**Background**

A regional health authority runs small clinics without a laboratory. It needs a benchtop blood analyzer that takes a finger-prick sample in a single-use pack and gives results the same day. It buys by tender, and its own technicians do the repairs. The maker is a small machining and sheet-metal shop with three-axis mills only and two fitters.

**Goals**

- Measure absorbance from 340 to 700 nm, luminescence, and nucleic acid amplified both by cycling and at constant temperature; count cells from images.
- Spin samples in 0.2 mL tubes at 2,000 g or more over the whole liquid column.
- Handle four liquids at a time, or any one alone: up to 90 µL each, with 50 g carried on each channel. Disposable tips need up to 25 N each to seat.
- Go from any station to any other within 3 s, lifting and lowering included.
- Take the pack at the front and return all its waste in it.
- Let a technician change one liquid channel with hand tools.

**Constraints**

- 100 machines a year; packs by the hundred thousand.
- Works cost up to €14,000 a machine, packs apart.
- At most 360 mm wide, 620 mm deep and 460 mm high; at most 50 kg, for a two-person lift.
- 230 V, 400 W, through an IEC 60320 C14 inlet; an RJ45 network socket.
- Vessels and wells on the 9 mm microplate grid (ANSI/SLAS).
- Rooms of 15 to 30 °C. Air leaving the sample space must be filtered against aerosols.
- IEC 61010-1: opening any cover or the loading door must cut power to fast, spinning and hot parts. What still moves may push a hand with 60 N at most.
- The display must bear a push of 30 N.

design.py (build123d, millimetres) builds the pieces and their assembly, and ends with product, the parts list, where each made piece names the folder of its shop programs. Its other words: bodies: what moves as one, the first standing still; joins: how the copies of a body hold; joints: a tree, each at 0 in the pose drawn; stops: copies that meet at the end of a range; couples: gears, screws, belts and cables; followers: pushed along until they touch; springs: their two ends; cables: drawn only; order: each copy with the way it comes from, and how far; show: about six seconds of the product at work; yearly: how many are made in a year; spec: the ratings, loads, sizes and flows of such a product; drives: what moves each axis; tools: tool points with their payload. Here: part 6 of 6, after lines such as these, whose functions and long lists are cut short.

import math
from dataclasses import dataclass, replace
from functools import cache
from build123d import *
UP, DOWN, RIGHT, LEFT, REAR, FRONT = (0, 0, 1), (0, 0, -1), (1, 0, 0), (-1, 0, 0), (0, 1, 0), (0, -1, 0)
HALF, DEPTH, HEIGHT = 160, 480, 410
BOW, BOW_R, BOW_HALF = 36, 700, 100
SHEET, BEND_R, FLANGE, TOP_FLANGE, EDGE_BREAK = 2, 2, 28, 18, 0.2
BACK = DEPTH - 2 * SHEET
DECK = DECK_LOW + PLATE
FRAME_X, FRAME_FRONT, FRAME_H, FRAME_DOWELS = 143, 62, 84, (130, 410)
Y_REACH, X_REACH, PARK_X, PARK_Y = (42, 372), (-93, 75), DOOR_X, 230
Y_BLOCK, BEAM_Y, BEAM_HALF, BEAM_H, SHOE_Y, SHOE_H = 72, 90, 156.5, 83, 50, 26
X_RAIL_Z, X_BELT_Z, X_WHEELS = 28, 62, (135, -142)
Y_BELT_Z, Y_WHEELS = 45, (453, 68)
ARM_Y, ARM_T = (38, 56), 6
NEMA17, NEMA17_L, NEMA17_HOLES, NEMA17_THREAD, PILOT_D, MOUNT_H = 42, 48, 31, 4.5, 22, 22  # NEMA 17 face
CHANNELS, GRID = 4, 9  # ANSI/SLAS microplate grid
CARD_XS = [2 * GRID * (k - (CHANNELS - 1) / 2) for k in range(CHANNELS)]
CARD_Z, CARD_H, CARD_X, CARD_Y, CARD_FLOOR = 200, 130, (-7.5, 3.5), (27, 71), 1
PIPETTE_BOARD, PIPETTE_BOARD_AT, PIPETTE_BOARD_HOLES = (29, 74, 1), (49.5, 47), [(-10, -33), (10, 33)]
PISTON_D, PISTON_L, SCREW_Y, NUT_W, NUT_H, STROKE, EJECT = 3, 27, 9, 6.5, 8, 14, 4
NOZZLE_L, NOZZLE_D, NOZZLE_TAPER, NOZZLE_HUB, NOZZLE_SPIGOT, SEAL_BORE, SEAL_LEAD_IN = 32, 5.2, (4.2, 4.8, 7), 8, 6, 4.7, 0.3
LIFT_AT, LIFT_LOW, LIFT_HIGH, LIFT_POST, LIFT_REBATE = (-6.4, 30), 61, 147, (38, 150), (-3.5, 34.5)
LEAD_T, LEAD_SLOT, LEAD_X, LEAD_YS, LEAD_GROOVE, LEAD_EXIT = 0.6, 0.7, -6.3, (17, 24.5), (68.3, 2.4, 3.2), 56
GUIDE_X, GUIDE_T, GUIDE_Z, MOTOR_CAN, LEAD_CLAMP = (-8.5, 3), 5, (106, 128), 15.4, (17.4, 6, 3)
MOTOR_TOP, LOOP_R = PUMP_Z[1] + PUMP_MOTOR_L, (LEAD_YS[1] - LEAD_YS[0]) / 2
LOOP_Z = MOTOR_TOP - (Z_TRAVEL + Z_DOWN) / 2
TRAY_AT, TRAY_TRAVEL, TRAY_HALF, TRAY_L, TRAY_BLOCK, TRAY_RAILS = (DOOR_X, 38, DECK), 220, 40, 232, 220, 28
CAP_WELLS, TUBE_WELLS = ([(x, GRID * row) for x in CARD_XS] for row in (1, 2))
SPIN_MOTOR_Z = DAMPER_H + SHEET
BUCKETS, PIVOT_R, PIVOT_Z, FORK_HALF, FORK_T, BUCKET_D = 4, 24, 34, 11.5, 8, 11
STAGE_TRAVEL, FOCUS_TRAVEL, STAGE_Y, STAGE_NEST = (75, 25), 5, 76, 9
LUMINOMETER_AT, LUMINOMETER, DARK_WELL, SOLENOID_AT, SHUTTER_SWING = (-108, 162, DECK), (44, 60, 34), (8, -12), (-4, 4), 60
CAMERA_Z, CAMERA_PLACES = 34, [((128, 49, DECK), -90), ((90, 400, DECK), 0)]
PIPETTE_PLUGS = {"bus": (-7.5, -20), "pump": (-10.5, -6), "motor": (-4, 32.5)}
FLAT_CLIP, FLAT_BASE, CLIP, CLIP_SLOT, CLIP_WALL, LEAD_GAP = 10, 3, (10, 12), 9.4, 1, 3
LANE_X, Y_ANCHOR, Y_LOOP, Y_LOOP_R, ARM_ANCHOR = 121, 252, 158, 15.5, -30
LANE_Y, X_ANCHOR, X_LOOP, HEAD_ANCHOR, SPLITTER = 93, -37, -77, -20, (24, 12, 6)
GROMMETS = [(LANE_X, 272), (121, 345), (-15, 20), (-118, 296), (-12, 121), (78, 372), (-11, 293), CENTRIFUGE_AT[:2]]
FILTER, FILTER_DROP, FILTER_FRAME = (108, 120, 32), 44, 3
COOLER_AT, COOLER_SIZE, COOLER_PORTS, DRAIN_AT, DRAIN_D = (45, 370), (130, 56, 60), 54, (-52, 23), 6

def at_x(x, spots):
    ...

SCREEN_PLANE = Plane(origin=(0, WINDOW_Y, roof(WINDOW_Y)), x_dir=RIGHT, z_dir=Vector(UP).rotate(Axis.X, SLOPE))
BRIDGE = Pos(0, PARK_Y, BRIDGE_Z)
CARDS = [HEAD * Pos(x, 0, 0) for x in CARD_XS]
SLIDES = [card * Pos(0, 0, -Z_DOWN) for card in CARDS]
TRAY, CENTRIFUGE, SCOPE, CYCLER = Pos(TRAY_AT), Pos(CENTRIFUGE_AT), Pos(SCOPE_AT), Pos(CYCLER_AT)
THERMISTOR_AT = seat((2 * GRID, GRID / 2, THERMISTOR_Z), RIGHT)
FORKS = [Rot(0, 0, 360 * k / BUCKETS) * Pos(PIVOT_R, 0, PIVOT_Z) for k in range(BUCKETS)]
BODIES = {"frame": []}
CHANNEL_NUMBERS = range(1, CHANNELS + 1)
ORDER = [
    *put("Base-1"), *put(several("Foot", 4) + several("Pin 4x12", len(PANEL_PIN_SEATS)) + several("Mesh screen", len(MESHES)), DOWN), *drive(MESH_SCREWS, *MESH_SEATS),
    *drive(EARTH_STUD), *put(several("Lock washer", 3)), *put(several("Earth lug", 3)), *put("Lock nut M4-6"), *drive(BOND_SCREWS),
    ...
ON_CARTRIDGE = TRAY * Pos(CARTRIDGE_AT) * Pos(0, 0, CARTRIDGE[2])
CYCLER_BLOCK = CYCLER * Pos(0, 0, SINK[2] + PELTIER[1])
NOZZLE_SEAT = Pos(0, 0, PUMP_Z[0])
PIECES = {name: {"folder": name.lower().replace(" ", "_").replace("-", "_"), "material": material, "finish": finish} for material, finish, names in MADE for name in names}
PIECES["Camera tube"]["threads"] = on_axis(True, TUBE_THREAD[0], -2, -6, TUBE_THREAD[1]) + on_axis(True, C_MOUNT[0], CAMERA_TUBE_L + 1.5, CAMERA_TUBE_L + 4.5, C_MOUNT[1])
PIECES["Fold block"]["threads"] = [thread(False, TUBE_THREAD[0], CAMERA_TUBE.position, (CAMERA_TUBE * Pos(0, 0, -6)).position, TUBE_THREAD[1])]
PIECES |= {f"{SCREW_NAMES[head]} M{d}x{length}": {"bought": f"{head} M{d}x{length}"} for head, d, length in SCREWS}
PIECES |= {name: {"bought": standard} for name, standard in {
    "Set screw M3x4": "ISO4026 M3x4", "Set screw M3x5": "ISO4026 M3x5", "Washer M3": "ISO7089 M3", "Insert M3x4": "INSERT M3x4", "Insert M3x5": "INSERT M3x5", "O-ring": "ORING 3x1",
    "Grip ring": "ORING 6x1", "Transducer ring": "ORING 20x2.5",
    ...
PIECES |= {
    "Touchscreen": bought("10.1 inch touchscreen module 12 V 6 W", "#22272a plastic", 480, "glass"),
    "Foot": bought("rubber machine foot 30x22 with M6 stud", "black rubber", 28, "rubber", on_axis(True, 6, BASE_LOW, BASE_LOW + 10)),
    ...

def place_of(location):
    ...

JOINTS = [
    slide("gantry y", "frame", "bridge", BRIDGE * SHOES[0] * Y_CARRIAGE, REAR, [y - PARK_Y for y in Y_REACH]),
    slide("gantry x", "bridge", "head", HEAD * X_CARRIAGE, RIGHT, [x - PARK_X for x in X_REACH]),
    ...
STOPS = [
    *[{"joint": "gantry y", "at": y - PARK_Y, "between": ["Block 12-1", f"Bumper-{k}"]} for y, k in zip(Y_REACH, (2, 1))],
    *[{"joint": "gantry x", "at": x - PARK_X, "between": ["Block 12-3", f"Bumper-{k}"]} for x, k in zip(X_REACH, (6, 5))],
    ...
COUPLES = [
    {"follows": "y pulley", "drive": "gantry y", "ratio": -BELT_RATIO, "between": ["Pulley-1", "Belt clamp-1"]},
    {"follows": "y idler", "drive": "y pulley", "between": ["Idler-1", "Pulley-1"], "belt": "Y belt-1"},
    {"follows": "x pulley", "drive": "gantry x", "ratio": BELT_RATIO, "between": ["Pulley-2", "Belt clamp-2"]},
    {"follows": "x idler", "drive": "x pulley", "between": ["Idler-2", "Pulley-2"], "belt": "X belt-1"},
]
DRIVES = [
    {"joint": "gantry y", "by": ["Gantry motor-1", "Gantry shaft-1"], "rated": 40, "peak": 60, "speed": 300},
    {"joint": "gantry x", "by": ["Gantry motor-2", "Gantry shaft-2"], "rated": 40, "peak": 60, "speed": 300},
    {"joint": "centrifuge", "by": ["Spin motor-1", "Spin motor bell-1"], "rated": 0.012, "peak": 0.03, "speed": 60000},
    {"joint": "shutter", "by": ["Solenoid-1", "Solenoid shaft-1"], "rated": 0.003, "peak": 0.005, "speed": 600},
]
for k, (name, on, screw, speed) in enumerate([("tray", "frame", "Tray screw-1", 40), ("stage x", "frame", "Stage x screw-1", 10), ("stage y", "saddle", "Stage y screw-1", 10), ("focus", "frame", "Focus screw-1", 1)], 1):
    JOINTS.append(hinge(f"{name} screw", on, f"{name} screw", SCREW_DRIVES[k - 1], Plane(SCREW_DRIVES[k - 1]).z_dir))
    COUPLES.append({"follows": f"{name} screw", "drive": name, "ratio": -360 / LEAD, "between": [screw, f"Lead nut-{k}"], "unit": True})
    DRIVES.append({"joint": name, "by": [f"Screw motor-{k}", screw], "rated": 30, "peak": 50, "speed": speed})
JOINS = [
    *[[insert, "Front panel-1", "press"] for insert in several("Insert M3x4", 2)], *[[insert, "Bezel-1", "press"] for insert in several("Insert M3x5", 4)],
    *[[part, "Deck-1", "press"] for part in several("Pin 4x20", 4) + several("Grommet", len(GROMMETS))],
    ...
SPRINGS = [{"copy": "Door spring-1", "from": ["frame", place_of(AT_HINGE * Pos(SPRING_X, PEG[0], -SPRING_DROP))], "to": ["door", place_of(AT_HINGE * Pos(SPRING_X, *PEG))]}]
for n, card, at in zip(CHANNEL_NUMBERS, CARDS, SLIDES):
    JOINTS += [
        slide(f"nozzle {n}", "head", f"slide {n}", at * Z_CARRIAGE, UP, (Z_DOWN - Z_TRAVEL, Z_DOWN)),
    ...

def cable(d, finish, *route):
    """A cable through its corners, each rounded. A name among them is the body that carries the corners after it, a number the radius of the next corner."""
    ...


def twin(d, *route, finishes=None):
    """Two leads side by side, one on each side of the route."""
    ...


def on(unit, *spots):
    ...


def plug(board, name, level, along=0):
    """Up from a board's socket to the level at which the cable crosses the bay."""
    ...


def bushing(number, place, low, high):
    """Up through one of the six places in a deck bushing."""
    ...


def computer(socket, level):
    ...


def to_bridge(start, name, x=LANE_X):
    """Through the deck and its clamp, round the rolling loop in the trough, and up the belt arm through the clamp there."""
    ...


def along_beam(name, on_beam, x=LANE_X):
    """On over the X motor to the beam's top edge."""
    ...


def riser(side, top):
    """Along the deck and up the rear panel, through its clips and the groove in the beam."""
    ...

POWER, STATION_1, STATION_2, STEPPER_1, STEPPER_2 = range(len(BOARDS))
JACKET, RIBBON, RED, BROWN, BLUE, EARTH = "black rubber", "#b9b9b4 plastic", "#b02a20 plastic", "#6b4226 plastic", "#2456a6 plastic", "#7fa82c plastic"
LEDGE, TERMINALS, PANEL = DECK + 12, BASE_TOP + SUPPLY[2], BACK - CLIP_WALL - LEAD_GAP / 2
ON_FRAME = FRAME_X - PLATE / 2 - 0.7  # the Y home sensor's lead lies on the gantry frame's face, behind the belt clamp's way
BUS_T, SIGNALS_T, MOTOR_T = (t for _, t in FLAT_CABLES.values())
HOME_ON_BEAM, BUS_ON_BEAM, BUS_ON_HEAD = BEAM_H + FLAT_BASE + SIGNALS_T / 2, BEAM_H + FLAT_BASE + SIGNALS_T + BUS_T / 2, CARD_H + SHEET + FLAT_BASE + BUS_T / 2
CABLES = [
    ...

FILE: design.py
    cable(2.5, JACKET, *computer(2, 108), *bushing(2, 3, 108, 141.5), (132, 330, 141.5), (132, 62, 141.5), (142, 49, 146), (142, 49, DECK + CAMERA_Z), (128, 49, DECK + CAMERA_Z)),
    cable(2.5, JACKET, *computer(3, 96), *bushing(6, 1, 96, 165), (81, 386, 165)),
    cable(3, JACKET, *computer(1, 108), (40, 318, 108), (-132, 318, 108), (-132, 345, 108), (-132, 345, 77.5)),
    cable(5, BLUE, (20, 450, 80), (20, 432, 80), (20, 406, 62), (53, 406, 62)),
    # stepper board 1
    cable(3.5, JACKET, *plug(STEPPER_1, "motor 1", 88), (60, 305, 88), *bushing(2, 2, 88, LEDGE), (108, 440, LEDGE), (108, 440, 155)),
    cable(MOTOR_T, RIBBON, *to_bridge(plug(STEPPER_1, "motor 2", 90, -4), "motor")[:-1], *on(BRIDGE, (LANE_X, ARM_Y[0] - FLAT_BASE - MOTOR_T / 2, X_BELT_Z - NEMA17 / 2))),
    cable(SIGNALS_T, RIBBON, *to_bridge(plug(STEPPER_1, "motor 2", 94, 4), "signals", LANE_X + 1.5), *on(BRIDGE, (LANE_X + 1.5, 24, 28.1), (LANE_X + 1.5, 24, X_BELT_Z - NEMA17 / 2))),  # its encoder
    cable(3.5, JACKET, *plug(STEPPER_1, "motor 3", 70), (22, 322, 58), (22, 355, 58)),
    cable(1.2, RIBBON, *plug(STEPPER_1, "home 1", 112), (20, 270, 112), *bushing(2, 5, 112, LEDGE + 3), (ON_FRAME, 330, LEDGE + 3), (ON_FRAME, 87, LEDGE + 3), (ON_FRAME, 87, DECK + FRAME_H - 16)),
    cable(SIGNALS_T, RIBBON, *to_bridge(plug(STEPPER_1, "home 2", 92), "signals", LANE_X - 2), *along_beam("signals", HOME_ON_BEAM, LANE_X - 2),
          *on(BRIDGE, (-108, LANE_Y, HOME_ON_BEAM), (-118, BEAM_Y - 2, HOME_ON_BEAM), (-118, BEAM_Y - 2, 52.5))),
    # stepper board 2
    cable(3.5, JACKET, *plug(STEPPER_2, "motor 1", 94), (52, 312, 94), *bushing(6, 4, 94, 155), (64, 372, 155)),
    *twin(1.2, *plug(STEPPER_2, "motor 2", 88), *bushing(4, 2, 88, LEDGE - 2), (-112, 330, LEDGE - 2), (-112, 463, DECK + 2), (-45, 463, DECK + 2), "saddle", (-45, 463, 152), (-72, 463, 152), (-72, 463, 163), finishes=(RIBBON, RIBBON)),
    cable(3.5, JACKET, *plug(STEPPER_2, "motor 3", 82), (60, 310, 82), *bushing(2, 4, 82, 147), (121, 316, 147), (109, 316, 147)),
    cable(1.2, RIBBON, *plug(STEPPER_2, "home 1", 100), (50, 315, 100), *bushing(6, 2, 100, LEDGE), (71, 408, LEDGE), (21, 408, LEDGE), (14, 403, LEDGE)),
    cable(1.2, RIBBON, *plug(STEPPER_2, "home 2", 103), *bushing(7, 5, 103, DECK + 5.5), (39, 290, DECK + 5.5), (39, 270, DECK + 5.5)),
    cable(1.2, RIBBON, *plug(STEPPER_2, "home 3", 98), *bushing(7, 0, 98, DECK + 5.5), (48, 293, DECK + 5.5), (48, 240, DECK + 5.5), (39, 225, DECK + 5.5), (39, 63, DECK + 5.5)),
    # station board 1
    *twin(1.5, *plug(STATION_1, "bridge", 98, -2.5), *bushing(5, 3, 98, DECK + 8), (-33, 121, DECK + 8), (-33, 142, DECK + 8)),
    *twin(0.6, *plug(STATION_1, "bridge", 94, 2.5), *bushing(5, 2, 94, 153), (-13.65, 166.5, 153), *on(CYCLER_BLOCK * THERMISTOR_AT, (0, 0, 0)), finishes=(RIBBON, RIBBON)),
    *twin(1.2, *plug(STATION_1, "load 1", 104, -2.5), *bushing(7, 4, 104, DECK + 9.5), (-4.5, 270, DECK + 9.5), (-4.5, 213, DECK + 9.5), (-11, 213, DECK + 9.5)),
    *twin(0.6, *plug(STATION_1, "load 1", 101, 2.5), *[(*GROMMETS[6], z) for z in (101, DECK + 12)], (-4.5, 270, DECK + 12), (-4.5, 213, DECK + 12), (-11, 213, DECK + 12), finishes=(RIBBON, RIBBON)),  # its thermistor
    *twin(1.2, *plug(STATION_1, "load 2", 100), (-20, 178, 100)),
    *twin(0.8, *plug(STATION_1, "load 3", 108), *bushing(7, 3, 108, 145), (-8, 270, 145), (-8, 226, 145), (-17, 226, 145)),
    *twin(0.8, *plug(STATION_1, "load 4", 114), *bushing(7, 1, 114, 149), (-9, 255, 149), (-14, 255, 149)),
    cable(1.5, RIBBON, *plug(STATION_1, "sensor 1", 78), *bushing(5, 1, 78, 149), (-10, 200, 149), (-17, 200, 149)),

    cable(2, JACKET, *plug(STATION_1, "sensor 2", 80), (-65, 271, 80), (-65, 271, 141.6), (-50.5, 271, 141.6)),
    # station board 2
    cable(2.5, JACKET, *plug(STATION_2, "three-phase", 86), (-121, 110, 86), (-65.5, 72, 86), (-65.5, 72, DECK + SPIN_MOTOR_Z)),
    *twin(0.8, *plug(STATION_2, "bridge", 106), (-80, 164, 106), (-80, 124, 106), *bushing(5, 4, 106, LEDGE + 3), (-24, 130, LEDGE + 3), (-112, 130, LEDGE + 3), (-112, 130, 170), (-112, 166, 170), (-112, 166, 165)),
    *twin(1.2, *plug(STATION_2, "load 1", 76, -2.5), (-82, 213, 76), (-105, 213, 76)),
    *twin(1.5, *plug(STATION_2, "load 2", 82), (-82, 220, 82), *bushing(4, 5, 82, LEDGE + 4), *riser(-1, 392), (COOLER_AT[0] - COOLER_SIZE[0] / 2, PANEL, 392)),
    *twin(0.8, *plug(STATION_2, "load 3", 112), (-80, 200, 112), *bushing(7, 2, 112, LEDGE), (-38, 299, LEDGE), (-38, 299, 197.5), (-38, 345, 197.5), (-38, 345, 193)),
    cable(2, JACKET, *plug(STATION_2, "sensor 1", 78), (-100, 115, 78), (-100, 138.5, 78)),
    *twin(1.5, *plug(STATION_2, "sensor 2", 90, -3), (-142, 241, 90), (-66, 241, 90), (-66, 316, 76), (-38, 316, 76), (-38, 316, 43), (-38, 337, 43)),
    cable(1.2, RIBBON, *plug(STATION_2, "sensor 2", 87, 3), (-140, 238, 87), (-63, 238, 87), (-63, 313, 73), (-41, 313, 73), (-41, 313, 44), (-41, 337.6, 44)),  # its colour
    cable(1.2, RIBBON, *plug(STATION_2, "load 1", 100, 2.5), (-80, 240, 100), *bushing(4, 4, 100, LEDGE), (-135.5, 285, LEDGE), (-135.5, Y_WHEELS[1], LEDGE), (-135.5, Y_WHEELS[1], 171)),
]
for n, card, at in zip(CHANNEL_NUMBERS, CARDS, SLIDES):
    gap, outlet, drop = CARD_X[0] - 2.5, 6 * (n - 2.5) - CARD_XS[n - 1], CARD_Y[1] - 6.5
    bus, pump, motor = [(PIPETTE_BOARD_AT[0] - u, PIPETTE_BOARD_AT[1] + v) for u, v in PIPETTE_PLUGS.values()]
    CABLES += [
        cable(BUS_T, RIBBON, "head", *on(card, (outlet, LANE_Y - SPLITTER[1] / 2, BUS_ON_HEAD), (outlet, 83, BUS_ON_HEAD), (gap, 75, BUS_ON_HEAD), (gap, drop, BUS_ON_HEAD), (gap, drop, 47),
                                         (-2.5, 67.8, 35), (-2.5, 67.8, bus[1]), (-2.5, bus[0] + 3, bus[1]))),
        cable(LEAD_T, RIBBON, "head", *on(card, (-4.3, *pump), *at_x(LEAD_X, [pump, (pump[0], LEAD_EXIT - 4), (LEAD_GROOVE[0], LEAD_EXIT - 4), (LEAD_GROOVE[0], CARD_H), (LIFT_POST[0] + 6, CARD_H), (LIFT_POST[0] + 1, CARD_H + 6),
                                                                         (LIFT_POST[0] + 1, LIFT_POST[1] + 1), (LEAD_YS[1], LIFT_POST[1] + 1), (LEAD_YS[1], GUIDE_Z[0])])),
              f"slide {n}", LOOP_R - 0.1, *on(card, (LEAD_X, LEAD_YS[1], LOOP_Z - LOOP_R)), LOOP_R - 0.1, *on(card, (LEAD_X, LEAD_YS[0], LOOP_Z - LOOP_R)),
              *on(at, *at_x(LEAD_X, [(LEAD_YS[0], MOTOR_TOP + 5), (SCREW_Y + 2, MOTOR_TOP + 5), (SCREW_Y + 2, MOTOR_TOP)]))),
        cable(0.6, RIBBON, "head", *on(card, (-3, motor[0], motor[1] + 2), (-3, motor[0], 85.5), (-1.4, motor[0], 89.4)))]


def over(unit, x=0, y=0, channel=None):
    """The gantry's move that brings the head's middle, or one nozzle, over a point of a unit."""
    spot = (unit * Pos(x, y)).position
    return {"gantry x": spot.X - PARK_X - (CARD_XS[channel - 1] if channel else 0), "gantry y": spot.Y - PARK_Y}


def all_of(joint, value, numbers=CHANNEL_NUMBERS):
    return {f"{joint} {n}": value for n in numbers}


DIP = -36
SHOW = [
    {"move": {"tray": TRAY_TRAVEL}, "seconds": 1.2}, {"move": {"tray": 0}, "seconds": 1.2},
    {"move": over(ON_CARTRIDGE, *TUBE_WELLS[0], 1), "seconds": 0.5}, {"move": all_of("nozzle", DIP), "seconds": 0.3}, {"move": all_of("plunger", STROKE), "seconds": 0.3}, {"move": all_of("nozzle", 0), "seconds": 0.3},
    {"move": over(CENTRIFUGE, PIVOT_R, 0, 2), "seconds": 0.4}, {"move": {"nozzle 2": DIP, "plunger 2": 0}, "seconds": 0.3}, {"move": {"nozzle 2": 0}, "seconds": 0.2},
    {"move": {**over(SCOPE, STAGE_TRAVEL[0] / 2 + STAGE_NEST + 2 * GRID), **all_of("bucket", 88), "centrifuge": 1440, "stage x": -STAGE_TRAVEL[0] / 2, "shutter": SHUTTER_SWING}, "seconds": 1},
    {"move": {**all_of("bucket", 0), **all_of("plunger", 0), "centrifuge": 2160, "gantry x": 0, "gantry y": 0, "stage x": 20, "stage y": 10, "focus": 2, "shutter": 0}, "seconds": 0.8},
]

product = {
    "name": "Benchtop blood analyzer",
    "yearly": 100,
    "pieces": PIECES,
    "bodies": BODIES,
    "joins": JOINS,
    "joints": JOINTS,
    "stops": STOPS,
    "couples": COUPLES,
    "followers": [{"joint": "door", "between": ["Door-1", "Tray nose-1", "Tray-1"], "toward": -1}],
    "springs": SPRINGS,
    "drives": DRIVES,
    "tools": [{"on": f"Nozzle-{n}", "at": place_of(at * NOZZLE_SEAT * Pos(0, 0, -NOZZLE_L)), "payload_kg": 0.05} for n, at in zip(CHANNEL_NUMBERS, SLIDES)],
    "cables": CABLES,
    "order": ORDER,
    "show": SHOW,
    "spec": {"size": [2 * HALF, BOW + BACK + SHEET + FILTER[2], HEIGHT], "grams": 43000, "volts": 230, "watts": 400, "hot": {"Heater-1": 70},
             "loads": [{"on": "Nozzle-1", "newtons": 25, "way": list(UP)}, {"on": "Tray-1", "newtons": 100, "way": list(DOWN)}, {"on": "Rotor-1", "newtons": 10, "way": list(DOWN), "at": place_of(CENTRIFUGE * FORKS[0])},
                       {"on": "Touchscreen-1", "newtons": 30, "way": [round(-v, 4) for v in SCREEN_PLANE.z_dir]}]},
}
